Integrators who automate die-casting cells need a twin-ram gantry robot. One ram takes the hot casting out of the open die by its biscuit and lays it down, turned through 90 degrees. The other sprays both die halves with release agent. Each integrator adapts the robot to one customer's casting machine, so tools and reach must be easy to set. The robot is first proved in the integrator's own works on a free-standing stand that comes with it, and then moves to the customer's machine, which offers the same mounting pad.

It works three shifts inside a fence, in heat, agent mist and dust. If power or air fails, neither ram nor casting may drop.

| Subject | Target or limit |
|---|---|
| Volume | 60 a year |
| Load on each ram, gripper or spray head included | 30 kg, raised at 3 m/s² |
| Casting | 26 kg |
| Biscuits | 60, 70 and 120 mm diameter |
| Die | middle 760 mm ahead of the pad's middle; opens 450 mm |
| Set-down place | 1,900 mm left of the die |
| Tool travel along the die's opening | 250 mm |
| Height of the tools' middles, gripper facing the die | 520 to 1,400 mm above the floor |
| Tool speed, each direction | 0.9 m/s |
| Spray | both die halves at once, 280 mm wide |
| Room, everything moving included | 4,800 mm wide, 2,600 mm deep, 4,000 mm high |
| Mass without cabinet | 1,200 kg |
| Mounting pad | 1,315 mm above the floor; eight M12 threads, two rows 204 mm apart, 166 mm pitch |
| Supplies | 380 V three-phase, 9 kW; air 0.6 MPa; agent 0.4 MPa |
| Electrical parts | IP65 |
| Cost to make, without cabinet | €30,000 |

The designer's answer:

### What hangs over the die

I estimate 50 kg for the part that lifts each ram, 34 kg for the ram with its wrist, and 30 kg of load. These 114 kg hang 760 mm ahead of the pad's middle, or 860 mm with the arm fully out: 114 × 9.81 × 0.86 = 960 N m. A whole travelling unit comes to about 270 kg. This overhang shapes the beam, the guides and the stand.

### Four layout choices

| Choice | Alternative | Why it loses |
|---|---|---|
| Both units on one beam | Two beams facing each other across the die | Each arm with its air tank reaches 745 mm behind its beam's middle: 2 × (760 + 745) = 3,010 mm deep, against 2,600 |
| Ram sliding in a moving housing (2:1) | One long ram | Guided at the arm, 1,950 mm up, its slim part hangs free for 1,468 mm instead of 888. It bends (1,468/888)³ = 4.5 times as far |
| Balance cylinder beside the housing | Cylinder above it | The raised housing ends at 3,115 mm; a 910 mm barrel on top makes 4,025, over the limit |
| One motor and pinion size for six axes | A set for each axis | At 60 robots a year, more sizes to buy and stock; this is where the cost aim decides |

The price of one beam is that the units can't pass each other. A gap switch stops both at 385 mm between their middles, and two shock absorbers meet at 370.

### Beam, arm and stand

The beam is a 250 × 200 × 5 mm box, 3,340 mm long, on a pedestal and an outer post. Ten welded ribs keep its section square under the overhang. Two size 30 rails lie 180 mm apart on top. The hanging load and the unit's weight put about 960/0.18/2 + 270 × 9.81/4 = 3.3 kN on a front block. The arm's own overhang and the blocks' uneven spacing bring it nearer 5 kN, against a rating of 38.7 kN.

The arm is a 150 mm square tube with 4 mm walls. With 40 kg of head parts added, it sees 154 × 9.81 × 670 / 110,000 = 9 MPa at its front blocks. Stiffness sets the size, not strength.

The stand's base reaches 1,480 mm forward, so the load at 860 mm stays inside its feet. Hollow sections with 2.5 to 5 mm walls keep the mass down.

### Lifting at twice the housing's speed

A rack on the housing's spine is driven from the arm. A toothed belt round two idlers in the spine is clamped to the arm on one run and to the ram on the other, so the ram moves 1,170 mm for 585 mm of housing. The belt pulls 64 × 12.8 = 820 N plus pretension, and an estimated 2,300 N in all when the brake drops at full speed. The weaker clamp holds 15 teeth at 235 N, or 3,525 N.

Weight at the rack is (50 + 2 × 64) × 9.81 = 1,750 N. The motor could hold it alone, but would work hard all day. On the gripper's side an air cylinder takes an estimated 1,260 to 1,620 N of it. If power fails, the motor's brake holds 12 × 20/0.0318 = 7,500 N.

### Force needed and force at hand

| Axis | Needed | Rated |
|---|---|---|
| X | 270 × 3 = 810 N | 4.8 × 10 × 0.95/0.0318 = 1,430 N |
| Y | 199 × 3 = 600 N | 1,430 N |
| Z, without balance | 1,750 + 50 × 1.5 + 128 × 3 = 2,200 N | 4.8 × 20 × 0.92/0.0318 = 2,770 N |
| Wrist | 335 N × 0.207 m + about 9 for the gripper and its mount = 78 N m | 4,536 mm² × 0.45 MPa × 72 mm = 147 N m |
| Jaws together | 335/0.15 = 2,230 N | 3,200 N before wedge friction |

The X, Y and Z needs leave out the motor's own rotor; while it speeds up, each drive can give about 4,300 N. At 3,000 rpm each X, Y and Z drive moves its tool at 1 m/s. The X absorber takes 270/2 + 1,430 × 0.04 = 190 J plus the rotor's share, of 390 J.

### Biting the biscuit, spraying the die

Three stepped fingers with hardened teeth close on biscuits of 56 to 74 mm and 112 to 130 mm, which leaves some of their 12 mm stroke at each end. The gripper is bought. An air cylinder tilts it through 90 degrees; its lever arm is 72 mm at both ends of the swing. Pilot check valves on the ram lock the air in gripper and cylinder if the supply fails.

The jaws' reserve, 3,200/2,230 = 1.4 before wedge friction, is thin for a hot casting, where a factor of 2 is usual: the gripper must be a stronger one of the same stroke, with 2 × 2,230 = 4,460 N left after wedge friction, and must also keep the casting from tipping in the fingers, as its weight seldom hangs in line with the biscuit. What its extra size and weight ask of ram, wrist and room in the die has to be worked out.

The spray head has two faces with 16 nozzles each. Eight columns at 46 mm pitch span 322 mm. Over the nozzle tips the head is 351 mm deep, which leaves about 50 mm a side in the die.

### Pieces, materials and processes

| Pieces | Material | Process and what it asks |
|---|---|---|
| Stand, post, beam, arms, rams | S235 | Sawn tube, welded; straight cuts |
| Carriage and head plates | S235, 19 mm | Laser-cut, ground, drilled; holes from the faces |
| Rail seats | S235 | Sawn bar, ground and tapped |
| Housing covers, trays, valve boxes | DC01, 2 mm | Laser and bend; open shapes |
| Spines | 6061-T6 | Routed from 20 mm plate; light, as Z lifts them |
| Manifolds, nozzle blocks | 6061-T6 | Milled and drilled; no rust from the agent |
| Racks, pinions | C45, 16MnCr5 | Racks milled; pinions hobbed and case-hardened |
| Fingers | Tool steel O1 | Milled, teeth hardened |

None of these needs a casting pattern or a die, which 60 a year would hardly repay. Rails, reducers, motors, cylinders, chains, valves and sensors are bought.

### Lines that follow three slides

Leads and hoses run in enclosed chains: from a tray behind the beam to the carriage, on to the arm, and over the housing into the hollow ram. On the carriage those for the arm pass under its rails in a sheet tunnel. Electrics enter through a connector box, air and agent through a separate bracket. The box's drain plug sits in a boss welded under the floor and ends level with the floor's inside, so that no condensate stands there. A valve box sits on each arm.

### Building and servicing

1. Weld and paint the frames; level stand and post; bolt on pedestal and beam.
2. Fit rails, racks, tray and connector box; then build one unit after the other, carriage first.
3. Wind its X pinion into mesh along the helix, lower the arm on, and do the same with the Y pinion.
4. Build each spine with its belt on the bench and offer it to the arm from the front.
5. Add the ram and its chain and close the housing; then fit balance cylinder, tool, valve box, the other chains and the lines.

The valve box's upper back lifts off with all lines in place. The wrist hangs on pins with circlips and the spray head on screws, so an integrator can change both. Reach is set in the servo axes' program, within the travels below.

### Check against the brief

| Target | Verdict |
|---|---|
| 60 a year | Met: no process needs a mould or press tool |
| 30 kg a ram, 3 m/s² | Met by calculation, on estimated masses; but missed with a 26 kg casting, which leaves 30 − 26 = 4 kg for the gripper, and the present one with its fingers already weighs about 3.6 + 3 × 0.25 = 4.4 kg, so the ram must be worked out for more than 30 kg |
| 26 kg casting | Wrist met with the present gripper if the casting's centre lies within (147 − 9)/335 = 0.41 m of the pivot, and to be worked out again with the stronger one; grip missed, with a reserve of at most 1.4 instead of 2, until the stronger gripper is fitted, and then to be tested |
| Biscuits | Diameters met: 56–74 and 112–130 mm; on the small ones the fingers' outer step stands 34 mm further out, so its room beside the runner is to be tested |
| Die place and opening | Spray head met: 351 mm deep, centred at 760 mm. Gripper and ram take about 290 mm, which leaves 160 mm to draw the casting out, less what the stronger gripper adds; to be tested with each casting |
| Set-down, 1,900 mm | Met: 2,105 mm |
| Travel in the opening, 250 mm | Met: 300 mm |
| Heights, 520–1,400 mm | Met: gripper 385–1,555, spray 460–1,630 mm |
| 0.9 m/s | Met: 1.0 m/s |
| Spray, 280 mm | Width met, 322 mm; pattern and flow to be tested |
| Room | Met: about 4,330 × 2,320 × 3,583 mm, chain loops included |
| 1,200 kg | Estimated at 930 to 1,070 kg; to be weighed |
| Pad | Met: same height and bolt pattern; the post also needs firm floor 2,100 mm to the left |
| Supplies | Six 1.5 kW motors give 9 kW at their shafts if all run flat out, with losses on top, so the controller must cap the robot's total draw at 9 kW, which may slow moves of several axes at once; power, air and agent demand to be tested |
| IP65 | Motors and valves met; switches and pyrometer to be tested; connector box's drain met by a plug rated IP65, where an open 5 mm hole would miss it; the box as a whole to be tested |
| Three shifts in heat, agent mist and dust | Covers, ram wipers and enclosed chains are drawn; the life of guides, racks and belts, and how hot the parts near the die get, are not shown and have to be worked out |
| No drop if power or air fails | Brake met by calculation; holding valves to be tested |
| €30,000 | Not shown: the shared drive set and standard sections serve it, but the robot must be costed before release |

I see three weak spots, all still open. Each ram hangs on its belt alone, so it must be propped for service; as a loose prop can be forgotten, safe service is missed until each arm gets a built-in locking pin that carries both housing and loaded ram without belt or brake, and a switch that keeps the Z drive off while the pin is in; where arm, housing and ram line up for the pin, and how strong it must be, has to be worked out. With the gripper facing down, its fingers reach 207 mm above the floor, below the stand's 250 mm base; the controller must bar that. At the far ends of travel the X chains' lower runs reach up to 465 mm beyond their tray and must carry themselves; that length, with the lines in, has to be checked against the maker's tables before release.

The model that follows has neither the stronger gripper, nor the rams' pins and switches, nor the controller's two limits yet. Next:

1. Choose the gripper and work out ram, wrist and room in the die with it; work out and draw the rams' pins with their switches. Release waits for both.
2. Set the controller's limits, for 9 kW and above the stand's base, and try them on the stand; check the X chains' free length; cost the robot, and work out its life and how hot it gets near the die. Release waits for these too.

design.py (build123d, millimetres) builds the pieces and their assembly, and ends with product, the parts list, where each made piece names the folder of its shop programs. Its other words: bodies: what moves as one, the first standing still; joins: how the copies of a body hold; joints: a tree, each at 0 in the pose drawn; loops: pins that close a linkage; couples: gears, screws, belts and cables; cables: drawn only; order: each copy with the way it comes from, and how far; show: about six seconds of the product at work; slings: cloth or cord fast to two bodies; yearly: how many are made in a year; spec: the ratings, loads, sizes and flows of such a product; drives: what moves each axis; tools: tool points with their payload. Part 1 of 5:

FILE: design.py
"""Twin-ram gantry robot for die casting: an extractor (unit 1) and a die sprayer (unit 2) on one beam.

Each unit is a carriage (X), a sliding arm (Y) and a 2:1 telescope of housing and ram (Z).
In a unit, u is the distance from its middle plane, counted toward its outer side.
"""

import math
from collections import defaultdict, namedtuple
from contextlib import contextmanager
from functools import partial

from build123d import *


RIGHT, LEFT, BACK, FRONT, UP, DOWN = (1, 0, 0), (-1, 0, 0), (0, 1, 0), (0, -1, 0), (0, 0, 1), (0, 0, -1)
Tube = namedtuple("Tube", "w h wall length start end", defaults=(0, 0))  # start, end: mitres
Guide = namedtuple("Guide", "rail_w rail_h waist pitch screw hole head sink height gap block_w block_l steel_l holes deep")
Chain = namedtuple("Chain", "w h pitch radius room")  # room: its clear width and height
Gearing = namedtuple("Gearing", "piece ratio efficiency length hub_screw")
Clamp = namedtuple("Clamp", "piece teeth screws mounts")
Absorber = namedtuple("Absorber", "piece stroke body joules grams")


def grid(xs, ys):
    return [(x, y) for x in xs for y in ys]


def shifted(points, *offsets):
    return [(x + dx, y + dy) for dx, dy in offsets for x, y in points]


def handed(side, points):
    return [(side * x, y) for x, y in points]


def symmetric(half):
    return [*half, *handed(-1, half[::-1])]


def pair(half, middle=0):
    return (middle - half, middle + half)


def row(count, pitch, middle=0):
    return [middle + (k - (count - 1) / 2) * pitch for k in range(count)]


def polar(r, degrees):
    return (r * cos(degrees), r * sin(degrees))


def ring(d, count, first):
    return [polar(d / 2, first + 360 * k / count) for k in range(count)]


def sin(degrees):
    return math.sin(math.radians(degrees))


def cos(degrees):
    return math.cos(math.radians(degrees))


def tan(degrees):
    return math.tan(math.radians(degrees))


# ---------------------------------------------------------------- standards
PITCH = {3: 0.5, 4: 0.7, 5: 0.8, 6: 1, 8: 1.25, 10: 1.5, 12: 1.75, 16: 2}
TAP_DRILL = {3: 2.5, 4: 3.3, 5: 4.2, 6: 5, 8: 6.8, 10: 8.5, 12: 10.2, 16: 14}
CLEAR = {3: 3.4, 4: 4.5, 5: 5.5, 6: 6.6, 8: 9, 10: 11, 12: 13.5, 16: 18}
PORT, PORT_PITCH, PORT_DRILL = 13.16, 1.337, 11.8  # G1/4
CAP_HEAD = {4: (7, 3), 5: (8.5, 4), 6: (10, 5), 8: (13, 6), 10: (16, 8), 12: (18, 10)}  # ISO 4762: head, key
BUTTON_HEAD = {3: (5.7, 1.65, 2), 4: (7.6, 2.2, 2.5), 5: (9.5, 2.75, 3)}  # ISO 7380: head, height, key
CIRCLIP = {15: (14.3, 1, 3.6, 2.2, 1.7, 3.3), 16: (15.2, 1, 3.7, 2.2, 1.7, 3.3), 20: (19, 1.2, 4, 2.6, 2, 3.6)}  # DIN 471: groove, thickness, lug, back, hole, gap
DOWEL, GROMMET = 5, 14
PIN_L, PIN_PROUD = 12, 5  # the stop pins that master rails and their blocks are pushed against
SHEET, ROOT_GAP = 2, 0.4
GRIND = 0.5  # what grinding takes off a face
PLATE = 20 - 2 * GRIND  # the plates that carry a drive

# ---------------------------------------------------------------- stand
STAND_W, STAND_H, STAND_FRONT = 1200, 1300, -1480
STAND_BACK = 830
BASE_W, BASE_H, BASE_LOW, COLUMN, WALL = 80, 200, 50, 150, 4
CLOSED_WALL, BRACING_WALL = 3, 2.5  # of the tubes whose ends are covered
BASE_TOP = BASE_LOW + BASE_H
BAY = STAND_W / 2 - BASE_W  # half the clear width between the side rails
DIAGONAL_ANGLE, DIAGONAL_Y = 49, -738
POCKET_X = 285
HUB_LOW, BRACE_X, BRACE_LEAN = 515, 78, 35
STRUT_FOOT = 690
FOOT_W, FOOT_D, FOOT_T, FOOT_OUT = 180, 170, 8, 48
ANCHOR_HOLES = grid([45], pair(49))  # for M16 floor anchors
SIDE_RAIL = Tube(BASE_W, BASE_H, WALL, -STAND_FRONT - COLUMN / 2)
FRONT_RAIL = Tube(BASE_W, BASE_H, BRACING_WALL, 2 * BAY)
LONG_DIAGONAL = Tube(BASE_W, BASE_H, BRACING_WALL, 2 * BAY / cos(DIAGONAL_ANGLE), DIAGONAL_ANGLE, DIAGONAL_ANGLE)
DIAGONAL_BUTT = BASE_W / 2 / sin(2 * DIAGONAL_ANGLE)
HALF_DIAGONAL = Tube(BASE_W, BASE_H, BRACING_WALL, LONG_DIAGONAL.length / 2 - DIAGONAL_BUTT, 90 - 2 * DIAGONAL_ANGLE, -DIAGONAL_ANGLE)
FLAT_TIE = Tube(BASE_H, BASE_W, BRACING_WALL, 2 * POCKET_X * tan(DIAGONAL_ANGLE) - BASE_W / cos(DIAGONAL_ANGLE), DIAGONAL_ANGLE, -DIAGONAL_ANGLE)
UPRIGHT = Tube(COLUMN, COLUMN, CLOSED_WALL, STAND_H - COLUMN - BASE_LOW)
HEAD_RAIL = Tube(COLUMN, COLUMN, CLOSED_WALL, STAND_W)
SILL = Tube(120, 50, CLOSED_WALL, STAND_W - 2 * COLUMN)
BRACE_HUB = Tube(120, 250, CLOSED_WALL, 280)
UPPER_BRACE = Tube(100, 100, CLOSED_WALL, (STAND_H - COLUMN - HUB_LOW - BRACE_HUB.h) / cos(BRACE_LEAN), -BRACE_LEAN, -BRACE_LEAN)
LOWER_BRACE = Tube(100, 100, CLOSED_WALL, (HUB_LOW - BASE_LOW - SILL.h) / cos(BRACE_LEAN), -BRACE_LEAN, -BRACE_LEAN)
REAR_LEG = Tube(COLUMN, BASE_H, CLOSED_WALL, STAND_BACK - COLUMN / 2)
STRUT = Tube(COLUMN, BASE_W, BRACING_WALL, (STRUT_FOOT - COLUMN / 2) / sin(BRACE_LEAN), -BRACE_LEAN, 90 - BRACE_LEAN)
FOOT_STUB = Tube(BASE_W, BASE_W, WALL, BASE_LOW - FOOT_T)

# ---------------------------------------------------------------- pedestal, post and beam
BEAM = Tube(250, 200, 5, 3340)
BEAM_X, BEAM_LOW = -830, 1740
BEAM_TOP = BEAM_LOW + BEAM.h
PAD_T, FLANGE_T, SOLE_T = 25, 20, 15
PEDESTAL_W, PEDESTAL_RIB_T, PEDESTAL_WEB_T, PEDESTAL_WEB_Y = 560, 6, 4, 75
PEDESTAL_LOW, PEDESTAL_TOP = STAND_H + 2 * SOLE_T, BEAM_LOW - PAD_T - FLANGE_T
PEDESTAL_BOLTS = grid(row(4, 166), pair(102))
PEDESTAL_WINDOW = (520, 128)
POST_X, POST_CAP_W = -2100, 170
POST_FOOT_W, POST_FOOT_D, POST_FOOT_T, POST_FOOT_LOW = 200, 190, 12, 8
POST = Tube(100, 100, CLOSED_WALL, PEDESTAL_TOP - POST_FOOT_LOW - POST_FOOT_T)
POST_BOLTS = grid(pair(65), pair(100))
JACK_BOLTS, JACK_L = grid(pair(80), pair(75)), 70
DIAPHRAGM_T, END_COVER_T = 8, 4
BEAM_END_SCREWS = grid(pair(90), pair(62))
# Ribs keep the beam's section square under the overhung units; each is plug-welded through top, bottom and back
BEAM_RIBS, RIB_T, RIB_WINDOW, RIB_WELD = row(10, 300), 3, (110, 80), 14
RIB_WELDS_Y, RIB_WELDS_Z = pair(90), pair(45, -BEAM.h / 2)
GUARD_LOW, GUARD_STEP, GUARD_TOP, GUARD_OUT = -34, -12, 54, 15  # heights from the beam's top
GUARD_L, GUARD_SCREW_Z = BEAM.length / 2 + 10, -26
GUARD_SCREWS = row(8, 404)
GUARD_END_T, GUARD_END_SCREWS = 3, grid([GUARD_L - 19], row(3, 19, (GUARD_TOP + GUARD_STEP) / 2))

# ---------------------------------------------------------------- drive set, one for each servo axis
MODULE, TEETH, RACK_PITCH, PRESSURE_ANGLE, BACKLASH = 2, 30, 20 / 3, 20, 0.1
HELIX = math.degrees(math.acos(math.pi * MODULE / RACK_PITCH))  # 19.53 degrees
FLANK = tan(PRESSURE_ANGLE) / cos(HELIX)  # slope of a flank in the plane of the pinion
PITCH_R = TEETH * RACK_PITCH / (2 * math.pi)
TRAVEL = Gearing("Reducer", 10, 0.95, 125, [(17.5, 103)])  # X and Y: 20 mm a motor turn
LIFT = Gearing("Lift reducer", 20, 0.92, 153, [(17.5, 131)])  # Z, two stages: the telescope doubles its 10 mm
MOTOR_NM, MOTOR_PEAK_NM, MOTOR_RPM = 4.8, 14.3, 3000
RACK_PEAK_N = 4300  # each drive's current limit is set to this: 185 MPa at the rack's roots
RACK, LONG_RACK, SHORT_RACK = 24, 800, 500
RACK_HOLE, RACK_HOLE_X, RACK_HOLE_PITCH, RACK_SINK = 7, 13, 100, 7
RACK_DROP = PLATE + 40  # from the reducer's flange to the rack's seat
PINION_L, PINION_FACE, PINION_HUB, PINION_RECESS, WASHER_T = 47, 26, 50, 44, 6
SHAFT, SHAFT_SHOULDER, SHAFT_END, END_SCREW_HEAD = 32, 10, 50, 17.92
KEY_W, KEY_H, KEY_L, KEY_SEAT, KEYWAY = 10, 8, 32, 5, 19.3  # DIN 6885
KEY_FLOOR = Plane((SHAFT / 2 - KEY_SEAT, 0, -(SHAFT_SHOULDER + SHAFT_END) / 2), x_dir=UP, z_dir=RIGHT)
HUB_SEAT = -4  # of the screw in the reducer's clamping hub
PILOT, REDUCER_FLANGE, DRIVE_FLANGE_T = 110, 146, 12
REDUCER_BOLTS, MOTOR_BOLTS = ring(130, 4, 22.5), ring(145, 4, 45)
MOTOR, MOTOR_L, BRAKE_MOTOR_L, MOTOR_SHAFT = 130, 165, 215, 22
MOTOR_SOCKETS, MOTOR_MOUTH, BRAKE_MOTOR_MOUTH, PLUG_L = grid([85], pair(22)), 100, 195, 55  # M23 sockets

# ---------------------------------------------------------------- guides, stops and switches
GUIDE_30 = Guide(28, 26, 20.5, 80, 8, 9, 14, 12, 45, 6, 60, 97.4, 70, 40, 10)  # profile rail size 30
GUIDE_25 = Guide(23, 22, 16.6, 60, 6, 7, 11, 9, 40, 5.5, 48, 84, 58, 35, 8)  # profile rail size 25
X_RAIL_L, Y_RAIL_L, Z_RAIL_L, RAM_RAIL_L = 3280, 880, 1240, 1180
X_RAIL_PINS, Y_RAIL_PINS, Z_RAIL_PINS = row(8, 440), row(3, 390), row(3, 500)
FLAG_W, FLAG_T, FLAG_REACH, FLAG_SCREWS = 20, 3, 40, grid((-38, -27), [0])  # a flag keeps its switch tripped through the whole overrun
FLAG_H, LOW_FLAG_H = 32, 22
SENSOR_L, SENSOR_GAP = 70, 2  # set on the switch's thread to half of its 4 mm reach
SWITCH_PAST, STOP_PAST = 2, 4  # past each end of a range the limit switch trips, and then the shock absorber is met
# With its rotor and the drive's rated push, an axis at full speed brings 250 J (X), 230 J (Y) or 205 J (Z); the rack then bears 4100 N at most
LONG_ABSORBER, SHORT_ABSORBER = Absorber("Long absorber", 40, 128, 390, 300), Absorber("Short absorber", 25, 100, 220, 230)
ABSORBER_D, ABSORBER_PITCH, ABSORBER_NUT, PLUNGER_D, BUTTON_D, BUTTON_H = 24, 1.5, 8, 8, 18, 8
LONG_REACH, SHORT_REACH = (absorber.body + absorber.stroke + BUTTON_H for absorber in (LONG_ABSORBER, SHORT_ABSORBER))
HOLDER_L, HOLDER_W, HOLDER_H, HOLDER_AXIS, HOLDER_SCREWS = 40, 50, 35, 19, grid(pair(12), pair(19))
X_STOP_L, X_STOP_W, X_STOP_H, X_STOP_AXIS = 70, 35, 55, 39
Y_STOP_L, Y_STOP_W, Y_STOP_AXIS, Y_STOP_AT = 60, 35, 18, 60  # from its absorber's tail
STRIKER_W, STRIKER_T, STRIKER_H, STRIKER_SCREWS = 40, 30, 58, grid(pair(11), [0])
SHORT_STRIKER_T, SHORT_STRIKER_H = 20, 32

# ---------------------------------------------------------------- X axis
UNIT_X = {1: -425, 2: -32}
OUTER = {1: -1, 2: 1}
X_RANGE = (-1680, 480)
X_RAIL_Y, X_SEAT_W, X_MASTER_W, X_SEAT_T = 90, 30, 40, 15 - GRIND  # the rear rail is the master
X_RACK_Y, X_RACK_X, RACK_SEAT_W = 37, -820, 20
CARRIAGE_LOW = BEAM_TOP + X_SEAT_T + GUIDE_30.height
CARRIAGE_TOP = CARRIAGE_LOW + PLATE
X_RACK_SEAT_T = CARRIAGE_TOP - RACK_DROP - BEAM_TOP
CARRIAGE_IN, CARRIAGE_OUT, CARRIAGE_BACK = -140, 345, 205
X_BLOCKS, BLOCK_WASHER_T = grid((-105, 135), pair(X_RAIL_Y)), 1.6
X_BLOCK_PINS = [(u, y - (GUIDE_30.block_w + DOWEL) / 2) for u, y in X_BLOCKS if y > 0]
X_DRIVE = (250, X_RACK_Y - PITCH_R)
X_LANE, X_STOP_Y = -45, -41  # of the switches and flags, and of the end stops
X_SENSORS = grid((100, 135), [X_LANE])  # the outer limit, and home 35 mm before it
X_FLAGS = {n: UNIT_X[n] + OUTER[n] * (X_SENSORS[0][0] + SWITCH_PAST + FLAG_REACH) + X_RANGE[n - 1] for n in UNIT_X}
X_STRIKER = (170, -38)
# Between the carriages' middles: the gap switch trips at 385, two absorbers meet at 370 and are home at 320; the blocks would meet at 307
GAP_TRIP, GAP_MEET, GAP_SENSOR, GAP_FLAG_U, GAP_HOLDER = 385, 370, (-70, X_LANE), -143, (CARRIAGE_IN + HOLDER_L / 2, 5)
CARRIAGE_SENSORS = {1: [*X_SENSORS, GAP_SENSOR], 2: X_SENSORS}

# ---------------------------------------------------------------- Y axis
Y_RANGE = (-100, 200)
Y_RAIL_U, Y_SEAT_W, Y_MASTER_W, Y_SEAT_T, Y_RACK_SEAT_T = 45, 25, 35, 12 - GRIND, 10 - GRIND  # the outer rail is the master
Y_BLOCKS = grid(pair(Y_RAIL_U), (-190, 170))
Y_BLOCK_PINS = [(u + (GUIDE_25.block_w + DOWEL) / 2, y) for u, y in Y_BLOCKS if u > 0]
RISER_T = 15 - 2 * GRIND  # under each Y block, so that the lines' tunnel passes under the rails
ARM_W, ARM_BACK, ARM_COVER_T = 150, 380, 3
ARM_LOW = CARRIAGE_TOP + RISER_T + GUIDE_25.height + Y_SEAT_T
ARM_TOP = ARM_LOW + ARM_W
ARM_END_SCREWS = grid(pair(50), pair(50))
NOSE_SCREWS, NOSE_SINK, NOSE_DOWELS, NOSE_WINDOW = grid(row(4, 34), pair(54)), 10.5, grid(pair(60), [0]), (100, 76)
Y_STRIKER_Y = 112
Y_DRIVE_U, Y_DRIVE_Y, Y_DRIVE_Z = ARM_W / 2 + Y_RACK_SEAT_T + RACK_DROP, -225, 2128
Y_RACK_Y = Y_DRIVE_Y - sum(Y_RANGE) / 2
BRACKET_W, BRACKET_TOP, BRACKET_SCREWS, BRACKET_DOWELS = 156, 79, row(3, 60), pair(30)
Y_SENSORS = grid(pair(62), [67])
Y_FLAGS = [Y_DRIVE_Y + y - end + past for (y, _), end, past in zip(Y_SENSORS, Y_RANGE[::-1], pair(SWITCH_PAST + FLAG_REACH))]
MOTOR_COVER_L, MOTOR_COVER_H, MOTOR_COVER_SCREWS, COVER_LID_T = 320, 162, pair(45), 4
MOTOR_COVER_HALF = BRACKET_W / 2 + SHEET
PLUG_HOOD_FROM, PLUG_HOOD_L, PLUG_HOOD_H, PLUG_HOOD_BASE, PLUG_HOOD_TOP = 80, 220, 77, 60, 45
PLUG_HOOD_SCREWS = grid(row(3, 95, PLUG_HOOD_FROM + PLUG_HOOD_L / 2), pair(72))
STAY_U, STAY_W, STAY_T, STAY_FEET = 260, 170, 3, grid(pair(60), [24])
STAY_Y = Y_DRIVE_Y + MOTOR_COVER_HALF
DUCT_U, DUCT_W, DUCT_H, DUCT_SCREWS = 168, 24, 17, grid([0], (-16, -28))  # for the Y drive's leads, clear of the valve box
DUCT_Z = Y_DRIVE_Z + MOTOR_COVER_HALF + COVER_LID_T
TUNNEL_U, TUNNEL_Y, TUNNEL_L, TUNNEL_W, TUNNEL_H, TUNNEL_SCREWS = 6, 22, 138, 80, 25, grid(pair(63), pair(54))

# ---------------------------------------------------------------- Z telescope
HOUSING_Z = {1: 1280, 2: 1250}  # underside of each housing as drawn
HOUSING_LOWEST, Z_STROKE = 1245, 585
HOUSING_L, HOUSING_HALF, HOUSING_FACE, HOUSING_CHAMFER = 1285, 118, 150, 70
HOUSING_FRONT, HOUSING_BACK = -800, -635
RAM_W, RAM_D, RAM_Y = 100, 60, -760
RAM_END = {1: 552, 2: 585}
SLIDER_T, SPINE_T, END_PLATE_T = 15 - 2 * GRIND, 20, 10
SLIDER_BACK = RAM_Y + RAM_D / 2 + SLIDER_T
SPINE_BACK = SLIDER_BACK + GUIDE_25.height + SPINE_T
HEAD_BACK = SPINE_BACK + GUIDE_25.height + PLATE
SPINE_HALF = HOUSING_HALF - SHEET
ARM_FRONT = HEAD_BACK + PLATE
ARM = Tube(ARM_W, ARM_W, WALL, ARM_BACK - ARM_FRONT)
Z_DRIVE_X, Z_DRIVE_Z, Z_RAIL_U = 8, 2315, 88  # the rails on the rack's side are the masters
Z_RAIL_AT, Z_RACK_AT = 640, 740  # middles, up from the housing's underside
SPINE_PINS = shifted(grid([(GUIDE_25.rail_w + DOWEL) / 2], Z_RAIL_PINS), (Z_RAIL_U, Z_RAIL_AT))
HEAD_HALF, HEAD_BLOCKS = 114, grid(pair(Z_RAIL_U), (-365, 100))  # from the drive's axis
Z_SENSORS, HEAD_CLAMP_AT = grid([48], (-310, 85)), -240
Z_ENDS = {-1: HOUSING_LOWEST + Z_STROKE, 1: HOUSING_LOWEST}  # where the housing stands when its lower (-1) or upper (1) flag and striker arrive
Z_FLAGS = {way: (x, Z_DRIVE_Z + z - Z_ENDS[way] + way * (SWITCH_PAST + FLAG_REACH)) for way, (x, z) in zip(Z_ENDS, Z_SENSORS)}
Z_STOP_X, Z_HOLDERS, Z_TAILS = 9, {-1: -280, 1: 105}, {-1: -255, 1: 40}  # the absorbers on the head plate
Z_STRIKERS = [(Z_STOP_X, Z_DRIVE_Z + Z_TAILS[way] - end + way * (SHORT_REACH + STOP_PAST + SHORT_STRIKER_T / 2)) for way, end in Z_ENDS.items()]
SLIDER_LOWEST, SLIDER_L, SLIDER_LAP, SLIDER_CLAMP_AT = 65, 505, 335, 270
SLIDER_BLOCKS = grid(pair(Z_RAIL_U), (60, 470))
HEAD_PINS, SLIDER_PINS = ([(u - (GUIDE_25.block_w + DOWEL) / 2, z) for u, z in blocks if u > 0] for blocks in (HEAD_BLOCKS, SLIDER_BLOCKS))
SLIDER_Z = {n: 2 * z - HOUSING_LOWEST + SLIDER_LOWEST for n, z in HOUSING_Z.items()}
RAM = {n: Tube(RAM_W, RAM_D, WALL, SLIDER_Z[n] + SLIDER_LAP - RAM_END[n]) for n in RAM_END}
BELT_X, BELT_W, BELT_PITCH, BELT_T, BELT_TOOTH = -43.5, 32, 10, 4.5, 2.5  # AT10
IDLER_D, IDLER_RIM, IDLER_W, IDLERS_AT = 51, 59, BELT_W + 6, (60, 1225)
BELT_R = IDLER_D / 2 + BELT_TOOTH + 0.85  # to the belt's cords
BEARING_BORE, BEARING_D, BEARING_W = 15, 32, 9  # 6002
BEARING_SEAT, AXLE_PRESS = BEARING_D - 0.02, 0.01  # N7, m5
AXLE_L, AXLE_SCREWS = 64, pair(26)
# A tooth of the belt is rated at 235 N. The loaded ram pulls 960 N at 3 m/s2, and 2300 N when the brake drops at full speed, both with pretension
CLAMP_W, CLAMP_T, CLAMP_BLOCK_T, CLAMP_GROOVE_W, CLAMP_SINK = 50, 8, 20, 7, 6
HEAD_CLAMP = Clamp("Head clamp", 16, grid(pair(19), row(4, 40)), grid([0], pair(20, -40)))  # 3760 N
RAM_CLAMP = Clamp("Ram clamp", 30, grid(pair(19), row(8, 40)), grid([0], pair(20, 110)))  # 15 teeth for each end of the belt: 3525 N
SPINE_END_SCREWS = (-102, 36, 68, 102)
SPINE_WINDOW, SPINE_WINDOWS = (104, 200), grid([-18], row(4, 240, 660))
COVER_SIDE_SCREWS = row(7, 180, 655)
COVER_FRONT_SCREWS, MOUTH_STRIP_T = {"cap": row(3, 58), "foot": pair(63), "strip": pair(21)}, 6
SLOT_W, SLOT_TOP, SLOT_R = 96, 340, 22  # lets the wrist bracket rise into the cover
RAM_PLAY, WIPER_T, WIPER_SCREWS = 2, 5, grid(pair(62), (-15, 22))
RAM_CLIP_SCREWS = grid([24], pair(24, 1555))

# ---------------------------------------------------------------- balance cylinders
BALANCE_U, BALANCE_OFF, BALANCE_Z, BALANCE_L = 166, 50, 1935, 910
BALANCE_Y = HEAD_BACK - BALANCE_OFF
BALANCE_D, BALANCE_BORE = {1: 72, 2: 58}, {1: 63, 2: 50}
BALANCE_ROD, BALANCE_CAP, BALANCE_PORT_Z, BALANCE_PILOT = 20, 35, 22, 28
BALANCE_SCREWS = grid(pair(16), pair(16))
COLLAR_W, COLLAR_H, COLLAR_FRONT, COLLAR_AT, COLLAR_SLIT = 86, 50, 55, 382, 2
COLLAR_SCREWS, COLLAR_PINCH = grid(pair(30), [COLLAR_H / 2]), [(-46, COLLAR_H / 2)]
BALANCE_FOOT_W, BALANCE_FOOT_T, BALANCE_FOOT_SCREWS = 72, 5, grid(pair(26), [48])
COUPLING_FLATS, COUPLING_T, COUPLING_D = 32, 10, 24
WING_T, WING_SCREWS = 12, grid([97], row(3, 90, 2170))

# ---------------------------------------------------------------- valve box
BOX_HALF, BOX_D, BOX_H, BOX_FRONT = 145, 100, 276, -420
SHELF_T, SHELF_FROM, SHELF_TO = 5, -28, 150  # from the box's front
BOX_Z = ARM_TOP + SHELF_T
BOX_FEET, CLINCH_HOLE = grid((-130, -112, 112, 130), [-16]), 5.4
BOX_TIES = grid([-128], (200, 260))  # screws that the lines are tied to
BOX_BACK_SCREWS, BOX_LID_SCREWS = grid([BOX_D - 12], (40, 165)), grid([BOX_D - 12], (221, 261))
FRONT_WINDOW, FRONT_WINDOW_Z, BACK_WINDOW, WINDOW_R = (180, 30), 176, (58, 30), 10  # for the lines to the ram, and from the Y chain
ARCH_HALF, ARCH_H = 85, 148  # room for the Z motor
HOOD_HALF, HOOD_L, HOOD_LOW, HOOD_TOP = 100, 130, 51, 199
DISTRIBUTOR_AT, DISTRIBUTOR_T, DISTRIBUTOR_SCREWS = (101, 236), 20, grid([0], pair(26))
DISTRIBUTOR_SOCKETS, SENSOR_PLUG_L = grid(row(4, 17), pair(12)), 22
ISLAND_HALF, ISLAND_D, ISLAND_SCREWS, ISLAND_PORTS = 50, 80, grid(pair(40), [40]), row(4, 20)  # heights from the front window's middle
ISLAND_SUPPLIES, ISLAND_BRANCH, ISLAND_SOCKET = grid((24, 46, 66), [13]), (40, -20), (66, 48)
REGULATOR_AT, REGULATOR_SCREWS = (116, 91), pair(14)
RECEIVER_Y, RECEIVER_D, RECEIVER_L, RECEIVER_AXIS = 200, 150, 640, 83  # 10 litres, six times what the larger cylinder sweeps
RECEIVER_FEET, SADDLE_T, RECEIVER_PORTS = grid((-270, 130), [-18]), 3, grid([0], pair(22, RECEIVER_AXIS))

# ---------------------------------------------------------------- energy chains
X_CHAIN, Y_CHAIN = Chain(100, 55, 66, 260, (80, 38)), Chain(60, 36, 46, 150, (46, 26))
Z_CHAIN = {n: Chain(w, 36, 46, (HEAD_BACK - RAM_Y - RAM_D / 2 + 36) / 2, (w - 14, 26)) for n, w in ((1, 70), (2, 120))}
CHAIN_WALL, CHAIN_END, CHAIN_SCREWS = 1.4, 50, pair(20)
TRAY_X, TRAY_Y, TRAY_LOW, TRAY_L, TRAY_W, TRAY_H = -737, 235, 1690, 1588, 144, 30
TRAY_LIP, TRAY_DRAINS = 25, grid(row(4, 380, 830), [0])  # the chain runs off over a lip that is bent down
TRAY_ARMS, TRAY_ARM_W, TRAY_ARM_T = [-1470, *row(6, 625)[1:]], 40, 5
TRAY_SCREWS, TRAY_ARM_SCREWS, NUT_STRIP_T = pair(59), (85, 130), 5
X_CHAIN_FIXED, X_CHAIN_MOVING, X_CHAIN_HIGH = 90, 175, 2345  # from the tray's middle; u; height
X_CHAIN_LOW = TRAY_LOW + SHEET + X_CHAIN.h / 2
X_CHAIN_BEND = {1: -1950, 2: 720}
CHAIN_POST_U, CHAIN_POST_Y, CHAIN_POST_W, CHAIN_POST_T = 200, 170, 80, 6
CHAIN_POST_FEET, HUB_Z, HUB_SCREWS = grid(pair(25), [-28]), 200, pair(57)
HUB_SOCKETS = row(6, 17)
Y_CHAIN_U, Y_CHAIN_LOW, Y_CHAIN_BEND = -108, 2133, 40
Y_CHAIN_FIXED, Y_CHAIN_MOVING = -70, -250
Y_CHAIN_HIGH = Y_CHAIN_LOW + 2 * Y_CHAIN.radius
BOX_SPLIT = Y_CHAIN_HIGH - BOX_Z
Y_REST_Y, Y_ANCHOR_Y, Y_BRACKET_T, Y_BRACKET_FEET = 160, -268, 6, grid(pair(16), [26])
Z_CHAIN_BEND, Z_CHAIN_HEAD, Z_CHAIN_SLIDER = 1650, 150, 435  # on the housing, head plate and slider
INLET_X, INLET_L, INLET_W, INLET_H, INLET_T, INLET_LID_Z = -480, 220, 136, 170, 4, -12  # connector box, from the tray's middle
INLET_SCREWS, INLET_SOCKETS, ENTRY_Z, ENTRY_T = grid(pair(INLET_L / 2 + 14), TRAY_SCREWS), pair(32), -86, 14
ENTRY_HOLES = row(8, 13)
DRAIN_AT, DRAIN_T = [(86, 0)], 11  # the drain plug's boss, under the connector box's floor
HATCH, HATCH_Z, HATCH_SCREWS, HATCH_SEAT = (170, 108), -91, grid(row(3, 96), pair(66)), 1.6  # its gasket is squeezed 20%
UNION_X, UNION_H, UNION_T, UNION_SCREWS = 130, 160, 3, grid([150], TRAY_SCREWS)  # an open bracket, 500 mm from the electrics
UNIONS = {"Air": (12, [(50, -135)]), "Spray air": (16, grid((23, -23), [-85])), "Agent": (8, [(-50, -135)])}  # tube, places
SOCKET_EARTHS, BOX_EARTH, BEAM_EARTH = grid(INLET_SOCKETS, [-60]), (-45, -95), (INLET_X - 112, 90)
LUG_PALM, LUG_WIRE = 1.6, (7, 0, 2.1)  # ring terminal 2.5 mm2, M4
COIL_R, COIL_Y, COIL_END = 205, 30, 1080  # spare conduit; degrees round the coil
SOCKET_SCREWS = grid(pair(16), pair(65))  # heavy-duty connector, size 24B

# ---------------------------------------------------------------- wrist and gripper
WRIST_Y, WRIST_Z, WRIST_LEVER = -780, 485, 72  # the rod's pin lies this far ahead of the pivot, and as far above it
WRIST_PIN, ROD_PIN = 20, 16
FORK_W, FORK_D, FORK_T, FORK_GAP, CHEEK_T = 130, 66, 12, 70, 15
HUB_D, BUSH_D, BUSH_L, BUSH_FLANGE_D, BUSH_FLANGE_T = 40, 26, 15, 32, 3
END_PLAY, BUSH_PRESS = 0.8, 0.05  # between welded cheeks; the bush as sold, in a reamed H7 bore
HUB_L = FORK_GAP - 2 * BUSH_FLANGE_T - END_PLAY
CLEVIS_GAP, LEVER_T, EYE_W = 28, 15, 27
TILT_PIN_Z, TILT_TOP, TILT_L, TILT_CAP = 940, 35, 248, 28
TILT_D, TILT_BORE, TILT_ROD = 98, 80, 25
TILT_PORTS = (-TILT_TOP - 20, -TILT_TOP - TILT_L + 20)
KNUCKLE_L, ELBOW_RISE, ELBOW_AXIS, ELBOW_REACH = 48, 20, 15.5, 23.5
TILT_SWITCHES, TILT_SWITCH_ANGLE = (-87, -231), 143  # behind the barrel, at each end of the piston's stroke
# The wrist's lines leave the ram below z = 660, on the length that never enters the housing
HOLDING_Z, HOLDING_W, HOLDING_T, LEAD_HOLE_Z = {"gripper": 582, "wrist": 634}, 44, 24, 640
HOLDING_INLETS, HOLDING_OUTLETS, HOLDING_SCREWS = grid(pair(10), [8]), pair(7), grid(pair(16), [-14])
LUG_W, LUG_H, LUG_T, LUG_Z = 84, 100, 12, 980
LUG_SCREWS = grid(pair(29), row(3, 36))
BACKING_W, BACKING_T, PLUG_WELDS = 80, 10, grid([0], pair(18))
GRIPPER_D, GRIPPER_L, GRIPPER_AHEAD, GRIPPER_DROP, GRIPPER_PLATE_T = 150, 70, 75, 30, 12
GRIPPER_SCREWS = ring(130, 3, 30)
GRIPPER_DOWELS, GRIPPER_PORTS, GRIPPER_LEAD = grid(pair(62), [0]), grid(pair(45), [-35]), -45
JAW_ANGLES, JAW_W, JAW_IN, JAW_STROKE, JAW_SCREWS = (90, 210, 330), 20, 27, 12, grid((46, 66), [0])
FINGER_H, FINGER_SEAT, JAW_DOWEL = 62, 17, [(35, 0)]
FINGER_STEPS = ((JAW_IN, 28, 5), (55, FINGER_H, 6))  # radius, height, grooves: for biscuits of 56 to 74 and of 112 to 130
SERRATION, SERRATION_DEEP, FINGER_LEAD = 4, 1.8, 3

# ---------------------------------------------------------------- spray head
FLARE_W, FLARE_H, FLARE_TIP = 40, 52, 2
SPRAY_FLANGE_W, SPRAY_FLANGE_D, SPRAY_FLANGE_T = 215, 100, 12
ADAPTER_W, ADAPTER_T, ADAPTER_SCREWS, HOSE_WINDOW = 176, 25, grid(row(4, 54), pair(41)), (88, 44)
SPRAY_W, SPRAY_D, SPRAY_LID_T, SPRAY_SKIN = 370, 240, 15, 3
MANIFOLD_T, MANIFOLD_H = 48, 115
LIP_W, LIP_T, LIP_SCREWS = 11, 12, grid(row(5, 84), [53])  # holds the manifold's rear edge up to the lid
GASKET_L, GASKET_W, GASKET_T, GASKET_SEAT, GASKET_AT = 352, 29, 2, 1.6, (-4.5, 26.5)  # squeezed 20%
SPRAY_TOP = RAM_END[2] - SPRAY_FLANGE_T - ADAPTER_T
MANIFOLD_Z = SPRAY_TOP - SPRAY_LID_T - MANIFOLD_H
NOZZLE_COLUMNS, NOZZLE_ROWS = row(8, 46), (38, 88)
NOZZLE_W, NOZZLE_H, NOZZLE_T = 35, 42, 15
NOZZLE_SCREWS, NOZZLE_AT, AIR_AT, JETS = [(12, 15), (1, 6)], (2, -11), (-11, 0), grid([-11], row(3, 9, 4))
# Each face has its own air line, 6 m of 16 x 12 and 3.3 m of 12 x 9 tube: from 6 bar it leaves 4.4 bar at 48 jets and 16 nozzles, 22 mm2 in all
JET, ATOMISER, ORIFICE = 0.6, 0.8, 0.5  # a blow-off jet; a nozzle's air and agent holes
AIR_WAY, AIR_WAY_W, AIR_WAY_DEEP = [(AIR_AT[0], NOZZLE_AT[1]), JETS[-1]], 5, 8  # groove in a nozzle block's back
AIR_WAY_AT, AIR_WAY_L = (AIR_AT[0], (AIR_WAY[0][1] + AIR_WAY[1][1]) / 2), math.dist(*AIR_WAY)
MIXING_Z, NOZZLE_STUD = 5.5, 13.5  # the cross hole from that groove to the nozzle's neck
CORD, SEAL_DEEP, AIR_SEAT, AGENT_SEAT = 1.5, 1.2, 9, 12  # O-rings, squeezed 20%
GALLERY, AIR_DEPTH, LIQUID_DEPTH, RISER_DEEP, CROSS_HOLE = 8, 20, 33, 91, 3
FEED_PORTS = grid((NOZZLE_COLUMNS[3] + AIR_AT[0] - 1.5, NOZZLE_COLUMNS[4] + NOZZLE_AT[0]), [60])  # air, release agent
LID_SCREWS, TOP_COVER_SCREWS = grid(row(5, 46), [7]), grid((*pair(138), *pair(179)), [7])
TOP_COVER_W, HAND_HOLE, FLANGE_SCREWS = 80, (50, 100), grid(pair(98), [0])
TOP_COVER_X = (SPRAY_W - TOP_COVER_W) / 2 + SPRAY_SKIN
END_SCREWS, LID_END_SCREW, FLOOR_SCREWS = grid([7], (15, 72)), (15, MANIFOLD_H + SPRAY_LID_T / 2), grid(row(4, 110), [10])
END_PLATE_SCREWS = symmetric(shifted([*END_SCREWS, LID_END_SCREW], (-SPRAY_D / 2, -(MANIFOLD_H + SPRAY_LID_T) / 2)))
PYROMETER_W, PYROMETER_D, PYROMETER_H, PYROMETER_SCREWS = 52, 20, 30, grid(pair(18), [10])


# ================================================================ features
STANDING, HANGING = (Align.CENTER, Align.CENTER, Align.MIN), (Align.CENTER, Align.CENTER, Align.MAX)
MIDDLE = [(0, 0)]


def spots(way, level, points):
    """Places on the face that looks along way at that level; points give the two other coordinates."""
    k = [abs(v) for v in way].index(1)
    return [Plane((*p[:k], level, *p[k:]), z_dir=way).location for p in points]


def block(xs, ys, zs, mode=Mode.ADD):
    with Locations((sum(xs) / 2, sum(ys) / 2, sum(zs) / 2)):
        Box(*(abs(b - a) for a, b in (xs, ys, zs)), mode=mode)


def bosses(way, level, points, d, length):
    with Locations(*spots(way, level, points)):
        Cylinder(d / 2, length, align=STANDING)


def holes(way, level, points, d, depth):
    with Locations(*spots(way, level, points)):
        Cylinder(d / 2, depth, align=HANGING, mode=Mode.SUBTRACT)


def blind_holes(way, level, points, d, depth):
    """Holes that end in the point of a 118 degree drill."""
    drill = turned([(0, 0), (d / 2, 0), (d / 2, -depth), (0, -depth - d / 2 / tan(59))])
    with Locations(*spots(way, level, points)):
        add(drill, mode=Mode.SUBTRACT)


def blind_threads(way, level, points, size, depth):
    blind_holes(way, level, points, TAP_DRILL[size], depth + 3 * PITCH[size])
    holes(way, level, points, size, depth)


def outline(points, radius=0):
    """A closed polygon that faces up, with all its corners rounded."""
    turning = sum(a[0] * b[1] - a[1] * b[0] for a, b in zip(points, [*points[1:], points[0]]))
    with BuildSketch() as sketch:
        Polygon(*(points if turning > 0 else points[::-1]), align=None)
        if radius:
            fillet(sketch.vertices(), radius)
    return sketch.sketch


def turned(profile):
    """A body of revolution about Z through (radius, height) points."""
    with BuildPart() as body:
        with BuildSketch(Plane.XZ):
            add(outline(profile))
        revolve(axis=Axis.Z)
    return body.part


def folded(plane, points, t, span):
    """Sheet of thickness t on the left of a line of points, bent at radius t, over a span square to the plane."""
    line = [Vector(p) for p in points]
    runs = [(b - a).normalized() for a, b in zip(line, line[1:])]
    sides = [Vector(-r.Y, r.X) for r in (runs[0], *runs, runs[-1])]
    other = [p + (a + b) * (t / (1 + a.dot(b))) for p, a, b in zip(line, sides, sides[1:])]
    with BuildSketch() as section:
        add(outline([(p.X, p.Y) for p in line + other[::-1]]))
        for near, far, a, b in zip(line[1:], other[1:], runs, runs[1:]):
            for corner, radius in zip((far, near) if a.cross(b).Z > 0 else (near, far), (t, 2 * t)):
                fillet(section.vertices().sort_by_distance(corner)[0], radius)
    extrude(plane.offset(min(span)) * section.sketch, amount=max(span) - min(span))


def box_tube(tube):
    """A sawn length of hollow section along X; its corners have the usual radius of twice the wall."""
    with BuildPart() as piece:
        with BuildSketch(Plane.YZ.offset(-tube.w)):
            RectangleRounded(tube.w, tube.h, 2 * tube.wall)
            RectangleRounded(tube.w - 2 * tube.wall, tube.h - 2 * tube.wall, tube.wall, mode=Mode.SUBTRACT)
        extrude(amount=tube.length + 2 * tube.w)
        split(bisect_by=Plane((0, 0, 0), z_dir=(1, -tan(tube.start), 0)))
        split(bisect_by=Plane((tube.length, 0, 0), z_dir=(-1, tan(tube.end), 0)))
    return piece.part


def flat_plate(w, d, t, points=(), hole=0, window=None, corner=5):
    with BuildPart() as plate:
        with BuildSketch():
            RectangleRounded(w, d, corner)
            if window:
                RectangleRounded(*window, 12, mode=Mode.SUBTRACT)
        extrude(amount=t)
        if points:
            holes(UP, t, points, hole, t)
    return plate.part


def tube_plug(tube, t, points, hole, window=None):
    """A plate that is welded into a tube's mouth. It stands on the tube's floor, with play for the raw bore."""
    w, h = (size - 2 * (tube.wall + ROOT_GAP) for size in (tube.w, tube.h))
    plate = flat_plate(w, h, t, shifted(points, (0, ROOT_GAP)), hole, window, tube.wall)
    with BuildPart() as plug:
        with Locations((0, -ROOT_GAP)):
            add(plate)
    return plug.part


def rail_holes(guide, length):
    return grid(row(int((length - 20) // guide.pitch) + 1, guide.pitch), [0])


def block_holes(guide, blocks):
    return shifted(grid(pair(guide.holes / 2), pair(guide.holes / 2)), *blocks)


def rack_screws(length):
    return row(length // RACK_HOLE_PITCH, RACK_HOLE_PITCH)


def rail_pins(guide, places):
    return grid(places, [(guide.rail_w + DOWEL) / 2])


# ================================================================ stand
def make_side_rail():
    return box_tube(SIDE_RAIL)


def make_front_rail():
    return box_tube(FRONT_RAIL)


def make_long_diagonal():
    return box_tube(LONG_DIAGONAL)


def make_half_diagonal():
    return box_tube(HALF_DIAGONAL)


def make_flat_tie():
    return box_tube(FLAT_TIE)


def make_upright():
    return box_tube(UPRIGHT)


def make_head_rail():
    return box_tube(HEAD_RAIL)


def make_sill():
    return box_tube(SILL)


def make_brace_hub():
    return box_tube(BRACE_HUB)


def make_upper_brace():
    return box_tube(UPPER_BRACE)


def make_lower_brace():
    return box_tube(LOWER_BRACE)


def make_rear_leg():
    return box_tube(REAR_LEG)


def make_strut():
    return box_tube(STRUT)


def make_foot_stub():
    return box_tube(FOOT_STUB)


def make_head_rail_cap():
    return tube_plug(HEAD_RAIL, WALL, [(0, -55)], 7)  # with a vent hole


def make_brace_hub_cap():
    return tube_plug(BRACE_HUB, WALL, [(0, -105)], 7)  # with a vent hole


def make_stand_foot():
    return flat_plate(FOOT_W, FOOT_D, FOOT_T, ANCHOR_HOLES, CLEAR[16])


def make_stand_pad():
    return flat_plate(PEDESTAL_W + 10, BEAM.w, SOLE_T, PEDESTAL_BOLTS, 12, PEDESTAL_WINDOW)


# ================================================================ pedestal and post
def make_pedestal_sole():
    return flat_plate(PEDESTAL_W, BEAM.w, SOLE_T, PEDESTAL_BOLTS, CLEAR[12], PEDESTAL_WINDOW)


def make_pedestal_flange():
    return flat_plate(PEDESTAL_W, BEAM.w, FLANGE_T, PEDESTAL_BOLTS, CLEAR[12], PEDESTAL_WINDOW)


def make_pedestal_rib():
    return flat_plate(BEAM.w - 10, PEDESTAL_TOP - PEDESTAL_LOW, PEDESTAL_RIB_T, corner=2)


def make_pedestal_web():
    return flat_plate(PEDESTAL_W - 2 * PEDESTAL_RIB_T, PEDESTAL_TOP - PEDESTAL_LOW, PEDESTAL_WEB_T)


def make_post():
    return box_tube(POST)


def make_post_foot():
    return flat_plate(POST_FOOT_W, POST_FOOT_D, POST_FOOT_T, JACK_BOLTS, 16)


def make_post_cap():
    return flat_plate(POST_CAP_W, BEAM.w, FLANGE_T, POST_BOLTS, CLEAR[12], (70, 70))


# ================================================================ beam
def make_beam():
    """Origin: the middle of its top face."""
    with BuildPart() as beam:
        with Locations((-BEAM.length / 2, 0, -BEAM.h / 2)):
            add(box_tube(BEAM))
        for way in (FRONT, BACK):
            holes(way, way[1] * BEAM.w / 2, grid(GUARD_SCREWS, [GUARD_SCREW_Z]), 5, BEAM.wall)
        holes(BACK, BEAM.w / 2, shifted(grid(TRAY_ARMS, TRAY_ARM_SCREWS), (TRAY_X - BEAM_X, TRAY_LOW - BEAM_TOP)), 5, BEAM.wall)
        holes(BACK, BEAM.w / 2, shifted([BEAM_EARTH], (TRAY_X - BEAM_X, TRAY_LOW - BEAM_TOP)), 4, BEAM.wall)
        for n, x in X_FLAGS.items():
            holes(UP, 0, shifted(handed(-OUTER[n], FLAG_SCREWS), (x - BEAM_X, X_LANE)), 4, BEAM.wall)
        for way, level, across in ((UP, 0, RIB_WELDS_Y), (DOWN, -BEAM.h, RIB_WELDS_Y), (BACK, BEAM.w / 2, RIB_WELDS_Z)):
            holes(way, level, grid(BEAM_RIBS, across), RIB_WELD, BEAM.wall)
    return beam.part


def make_beam_pad():
    return flat_plate(PEDESTAL_W + 10, BEAM.w, PAD_T, PEDESTAL_BOLTS, 12, (520, 166))


def make_post_pad():
    return flat_plate(POST_CAP_W, BEAM.w, PAD_T, POST_BOLTS, 12, (120, 166))


def make_beam_diaphragm():
    return tube_plug(BEAM, DIAPHRAGM_T, BEAM_END_SCREWS, 8, (140, 130))


def make_beam_rib():
    return tube_plug(BEAM, RIB_T, [], 0, RIB_WINDOW)


def make_beam_end_cover():
    return flat_plate(BEAM.w, BEAM.h, END_COVER_T, BEAM_END_SCREWS, CLEAR[8], corner=2 * BEAM.wall)


def rail_seat(guide, length, w, t, master_w=0, pins=()):
    """A master seat is wider toward +Y, where its stop pins stand."""
    with BuildPart() as seat:
        block(pair(length / 2), (-w / 2, max(w, master_w) - w / 2), (0, t))
        holes(UP, t, rail_holes(guide, length), guide.screw, t)
        if pins:
            holes(UP, t, rail_pins(guide, pins), DOWEL, t)
    return seat.part


def rack_seat(length, count, t):
    middles = grid(row(count, length), [0])
    with BuildPart() as seat:
        Box(length * count, RACK_SEAT_W, t, align=STANDING)
        holes(UP, t, shifted(grid(rack_screws(length), [0]), *middles), 6, t)
    return seat.part


def make_x_rail_seat():
    return rail_seat(GUIDE_30, X_RAIL_L, X_SEAT_W, X_SEAT_T)


def make_x_master_seat():
    return rail_seat(GUIDE_30, X_RAIL_L, X_SEAT_W, X_SEAT_T, X_MASTER_W, X_RAIL_PINS)


def make_x_rack_seat():
    return rack_seat(LONG_RACK, 4, X_RACK_SEAT_T)


def stop_block(length, w, h, axis):
    """A shock absorber is screwed through it along X."""
    with BuildPart() as stop:
        Box(length, w, h, align=STANDING)
        holes(RIGHT, length / 2, [(0, axis)], ABSORBER_D, length)
    return stop.part


def make_absorber_holder():
    with BuildPart() as holder:
        add(stop_block(HOLDER_L, HOLDER_W, HOLDER_H, HOLDER_AXIS))
        blind_threads(DOWN, 0, HOLDER_SCREWS, 6, 13)
    return holder.part


def make_x_stop():
    return stop_block(X_STOP_L, X_STOP_W, X_STOP_H, X_STOP_AXIS)


def rail_guard(side):
    """Origin: on the beam's front face, level with its top, at its middle."""
    section = [(0, GUARD_LOW), (0, GUARD_STEP), (-GUARD_OUT, GUARD_STEP), (-GUARD_OUT, GUARD_TOP), (0, GUARD_TOP)]
    with BuildPart() as guard:
        folded(Plane.YZ, section, SHEET, (side * 0.5, side * GUARD_L))
        holes(FRONT, -SHEET, grid([x for x in GUARD_SCREWS if side * x > 0], [GUARD_SCREW_Z]), CLEAR[5], SHEET)
        holes(FRONT, -GUARD_OUT - SHEET, handed(side, GUARD_END_SCREWS), CLEAR[4], SHEET)
    return guard.part


def make_left_rail_guard():
    return rail_guard(-1)


def make_right_rail_guard():
    return rail_guard(1)


def make_guard_end():
    """Ties the front and rear guards together. Origin: the middle of the beam's top."""
    half = BEAM.w / 2 + GUARD_OUT
    with BuildPart() as end:
        folded(Plane.XY, [(GUARD_L - 28, -half), (GUARD_L, -half), (GUARD_L, half), (GUARD_L - 28, half)], GUARD_END_T, (GUARD_STEP + 4, GUARD_TOP - 4))
        holes(BACK, half, GUARD_END_SCREWS, 4, 2 * half)
    return end.part


def make_tray_arm():
    """Origin: on the beam's back face, level with the tray's underside."""
    middle = TRAY_Y - BEAM.w / 2
    tip = middle + TRAY_W / 2 + 20
    with BuildPart() as arm:
        folded(Plane.YZ, [(0, 145), (0, -TRAY_ARM_T), (tip, -TRAY_ARM_T), (tip, -32)], TRAY_ARM_T, pair(TRAY_ARM_W / 2))
        holes(BACK, TRAY_ARM_T, grid([0], TRAY_ARM_SCREWS), CLEAR[5], TRAY_ARM_T)
        holes(UP, 0, shifted(grid([0], TRAY_SCREWS), (0, middle)), 5, TRAY_ARM_T)
    return arm.part


def make_chain_tray():
    """At the far ends of the travel a chain's lower run stands out beyond it, and carries itself on its links' stops."""
    lip = [(TRAY_L - TRAY_LIP, 0), (TRAY_L + 6, 0), (TRAY_L + TRAY_LIP, (6 - TRAY_LIP) * tan(30))]
    with BuildPart() as tray:
        folded(Plane.YZ, symmetric([(-TRAY_W / 2, TRAY_H), (-TRAY_W / 2, 0)]), SHEET, (0.5, TRAY_L))
        folded(Plane.XZ, lip, SHEET, pair(X_CHAIN.w / 2 + 5))
        block((0, X_CHAIN_FIXED - 20), pair(X_CHAIN.w / 2), (0, SHEET), Mode.SUBTRACT)  # the lines come up here
        holes(UP, SHEET, grid(sorted({abs(x) for x in TRAY_ARMS}), TRAY_SCREWS), CLEAR[5], SHEET)
        holes(UP, SHEET, shifted(INLET_SCREWS, (-INLET_X, 0)) + UNION_SCREWS, CLEAR[4], SHEET)
        holes(UP, SHEET, TRAY_DRAINS, 12, SHEET)
        holes(UP, SHEET, grid([X_CHAIN_FIXED + CHAIN_END / 2], CHAIN_SCREWS), CLEAR[5], SHEET)
    return tray.part


def make_nut_strip():
    """Welded under the tray, it gives the chain's screws their thread."""
    return flat_plate(18, 60, NUT_STRIP_T, grid([0], CHAIN_SCREWS), 5)


def make_connector_box():
    """The sockets hang in its floor, and the leads leave through sealed plates in its right wall."""
    t = INLET_T
    with BuildPart() as box:
        folded(Plane.XZ, symmetric([(-INLET_L / 2 - 25, -t), (-INLET_L / 2, -t), (-INLET_L / 2, -INLET_H)]), t, pair(INLET_W / 2))
        holes(UP, 0, INLET_SCREWS, 4, t)
        holes(LEFT, -INLET_L / 2, [BOX_EARTH, *SOCKET_EARTHS], 4, t)
        holes(DOWN, -INLET_H, DRAIN_AT, 20.5, t)  # for the drain plug
        for y in INLET_SOCKETS:
            block(pair(56), pair(18, y), pair(5, -INLET_H), Mode.SUBTRACT)
            holes(DOWN, -INLET_H, [(along, y + across) for across, along in SOCKET_SCREWS], 4, t)
            block(pair(5, INLET_L / 2), pair(18, y), pair(56, ENTRY_Z), Mode.SUBTRACT)
            holes(RIGHT, INLET_L / 2, shifted(SOCKET_SCREWS, (y, ENTRY_Z)), 4, t)
    return box.part


def make_drain_boss():
    """Welded under the connector box's floor, it gives the drain plug its thread, M20 x 1.5."""
    return make_ring(20, 30, DRAIN_T)


def hatch_plate(t, hole, window=None):
    return flat_plate(INLET_L, 2 * (INLET_H + HATCH_Z), t, HATCH_SCREWS, hole, window)


def make_connector_box_side():
    return flat_plate(INLET_L, INLET_H, SHEET)


def make_connector_box_lid():
    return flat_plate(INLET_L - 2 * INLET_T, INLET_W, SHEET, corner=1)


def make_hatch_frame():
    return hatch_plate(INLET_T, 4, HATCH)


def make_hatch_gasket():
    return hatch_plate(GASKET_T, CLEAR[4], HATCH)


def make_hatch_cover():
    return hatch_plate(SHEET, CLEAR[4])

def make_union_bracket():
    """Origin: under the tray's middle."""
    t = UNION_T
    with BuildPart() as bracket:
        folded(Plane.XZ, [(UNION_X, -UNION_H), (UNION_X, -t), (UNION_X + 30, -t)], t, pair(INLET_W / 2))
        holes(UP, 0, UNION_SCREWS, 4, t)
        for tube, points in UNIONS.values():
            holes(RIGHT, UNION_X, points, tube + 8.5, t)
    return bracket.part


# ================================================================ rack and pinion
def rack(length):
    """Teeth toward -X, pitch line along Y."""
    deep = 1.25 * MODULE
    gap = [(-deep, RACK_PITCH / 4 + deep * FLANK), (deep, RACK_PITCH / 4 - deep * FLANK)]
    with BuildPart() as bar:
        block((-MODULE, RACK - MODULE), pair(length / 2), (0, RACK))
        holes(UP, RACK, grid([RACK_HOLE_X], rack_screws(length)), RACK_HOLE, RACK)
        holes(UP, RACK, grid([RACK_HOLE_X], rack_screws(length)), 11, RACK_SINK)
        with BuildSketch():
            with GridLocations(1, RACK_PITCH, 1, 2 * round(length / RACK_PITCH / 2) + 3):
                add(outline([*gap, *[(x, -y) for x, y in gap[::-1]]]))
        extrude(amount=RACK / cos(HELIX), dir=(0, sin(HELIX), cos(HELIX)), mode=Mode.SUBTRACT)
    return bar.part


def make_long_rack():
    return rack(LONG_RACK)


def make_short_rack():
    return rack(SHORT_RACK)


def half_tooth(r):
    """Half the angle that a pinion tooth spans at radius r."""
    at_pitch = math.atan(FLANK)
    here = math.acos(min(PITCH_R * math.cos(at_pitch) / r, 1))
    return math.degrees((RACK_PITCH / 2 - BACKLASH) / (2 * PITCH_R) + FLANK - at_pitch - math.tan(here) + here)


def make_pinion():
    radii = [PITCH_R + height * MODULE for height in (-1.25, -0.75, -0.25, 0.25, 1)]  # points of the involute, root to tip
    with BuildSketch() as teeth:
        with BuildLine():
            for middle in range(0, 360, 360 // TEETH):
                rising, falling = ([polar(r, middle + way * half_tooth(r)) for r in radii] for way in (-1, 1))
                Spline(*rising)
                Line(rising[-1], falling[-1])
                Spline(*falling)
                Line(falling[0], polar(radii[0], middle + 360 / TEETH - half_tooth(radii[0])))
        make_face()
    with BuildPart() as pinion:
        add(Solid.extrude_linear_with_rotation(teeth.face(), (0, 0, 0), (0, 0, PINION_FACE), math.degrees(PINION_FACE * tan(HELIX) / PITCH_R)))
        bosses(UP, PINION_FACE, MIDDLE, PINION_HUB, PINION_L - PINION_FACE)
        holes(UP, PINION_L, MIDDLE, SHAFT, PINION_L)
        chamfer(pinion.edges().group_by(Axis.Z)[-1], 0.5)
        holes(DOWN, 0, MIDDLE, PINION_RECESS, WASHER_T)
        block((0, KEYWAY), pair(KEY_W / 2), (0, PINION_L), Mode.SUBTRACT)
    return pinion.part


def make_end_washer():
    with BuildPart() as washer:
        Cylinder(PINION_RECESS / 2 - 0.5, WASHER_T, align=STANDING)
        chamfer(washer.edges().group_by(Axis.Z)[-1], 0.5)
        with Locations((0, 0, WASHER_T)):
            CounterSinkHole(CLEAR[8] / 2, END_SCREW_HEAD / 2, counter_sink_angle=90)  # for ISO 10642 M8
    return washer.part
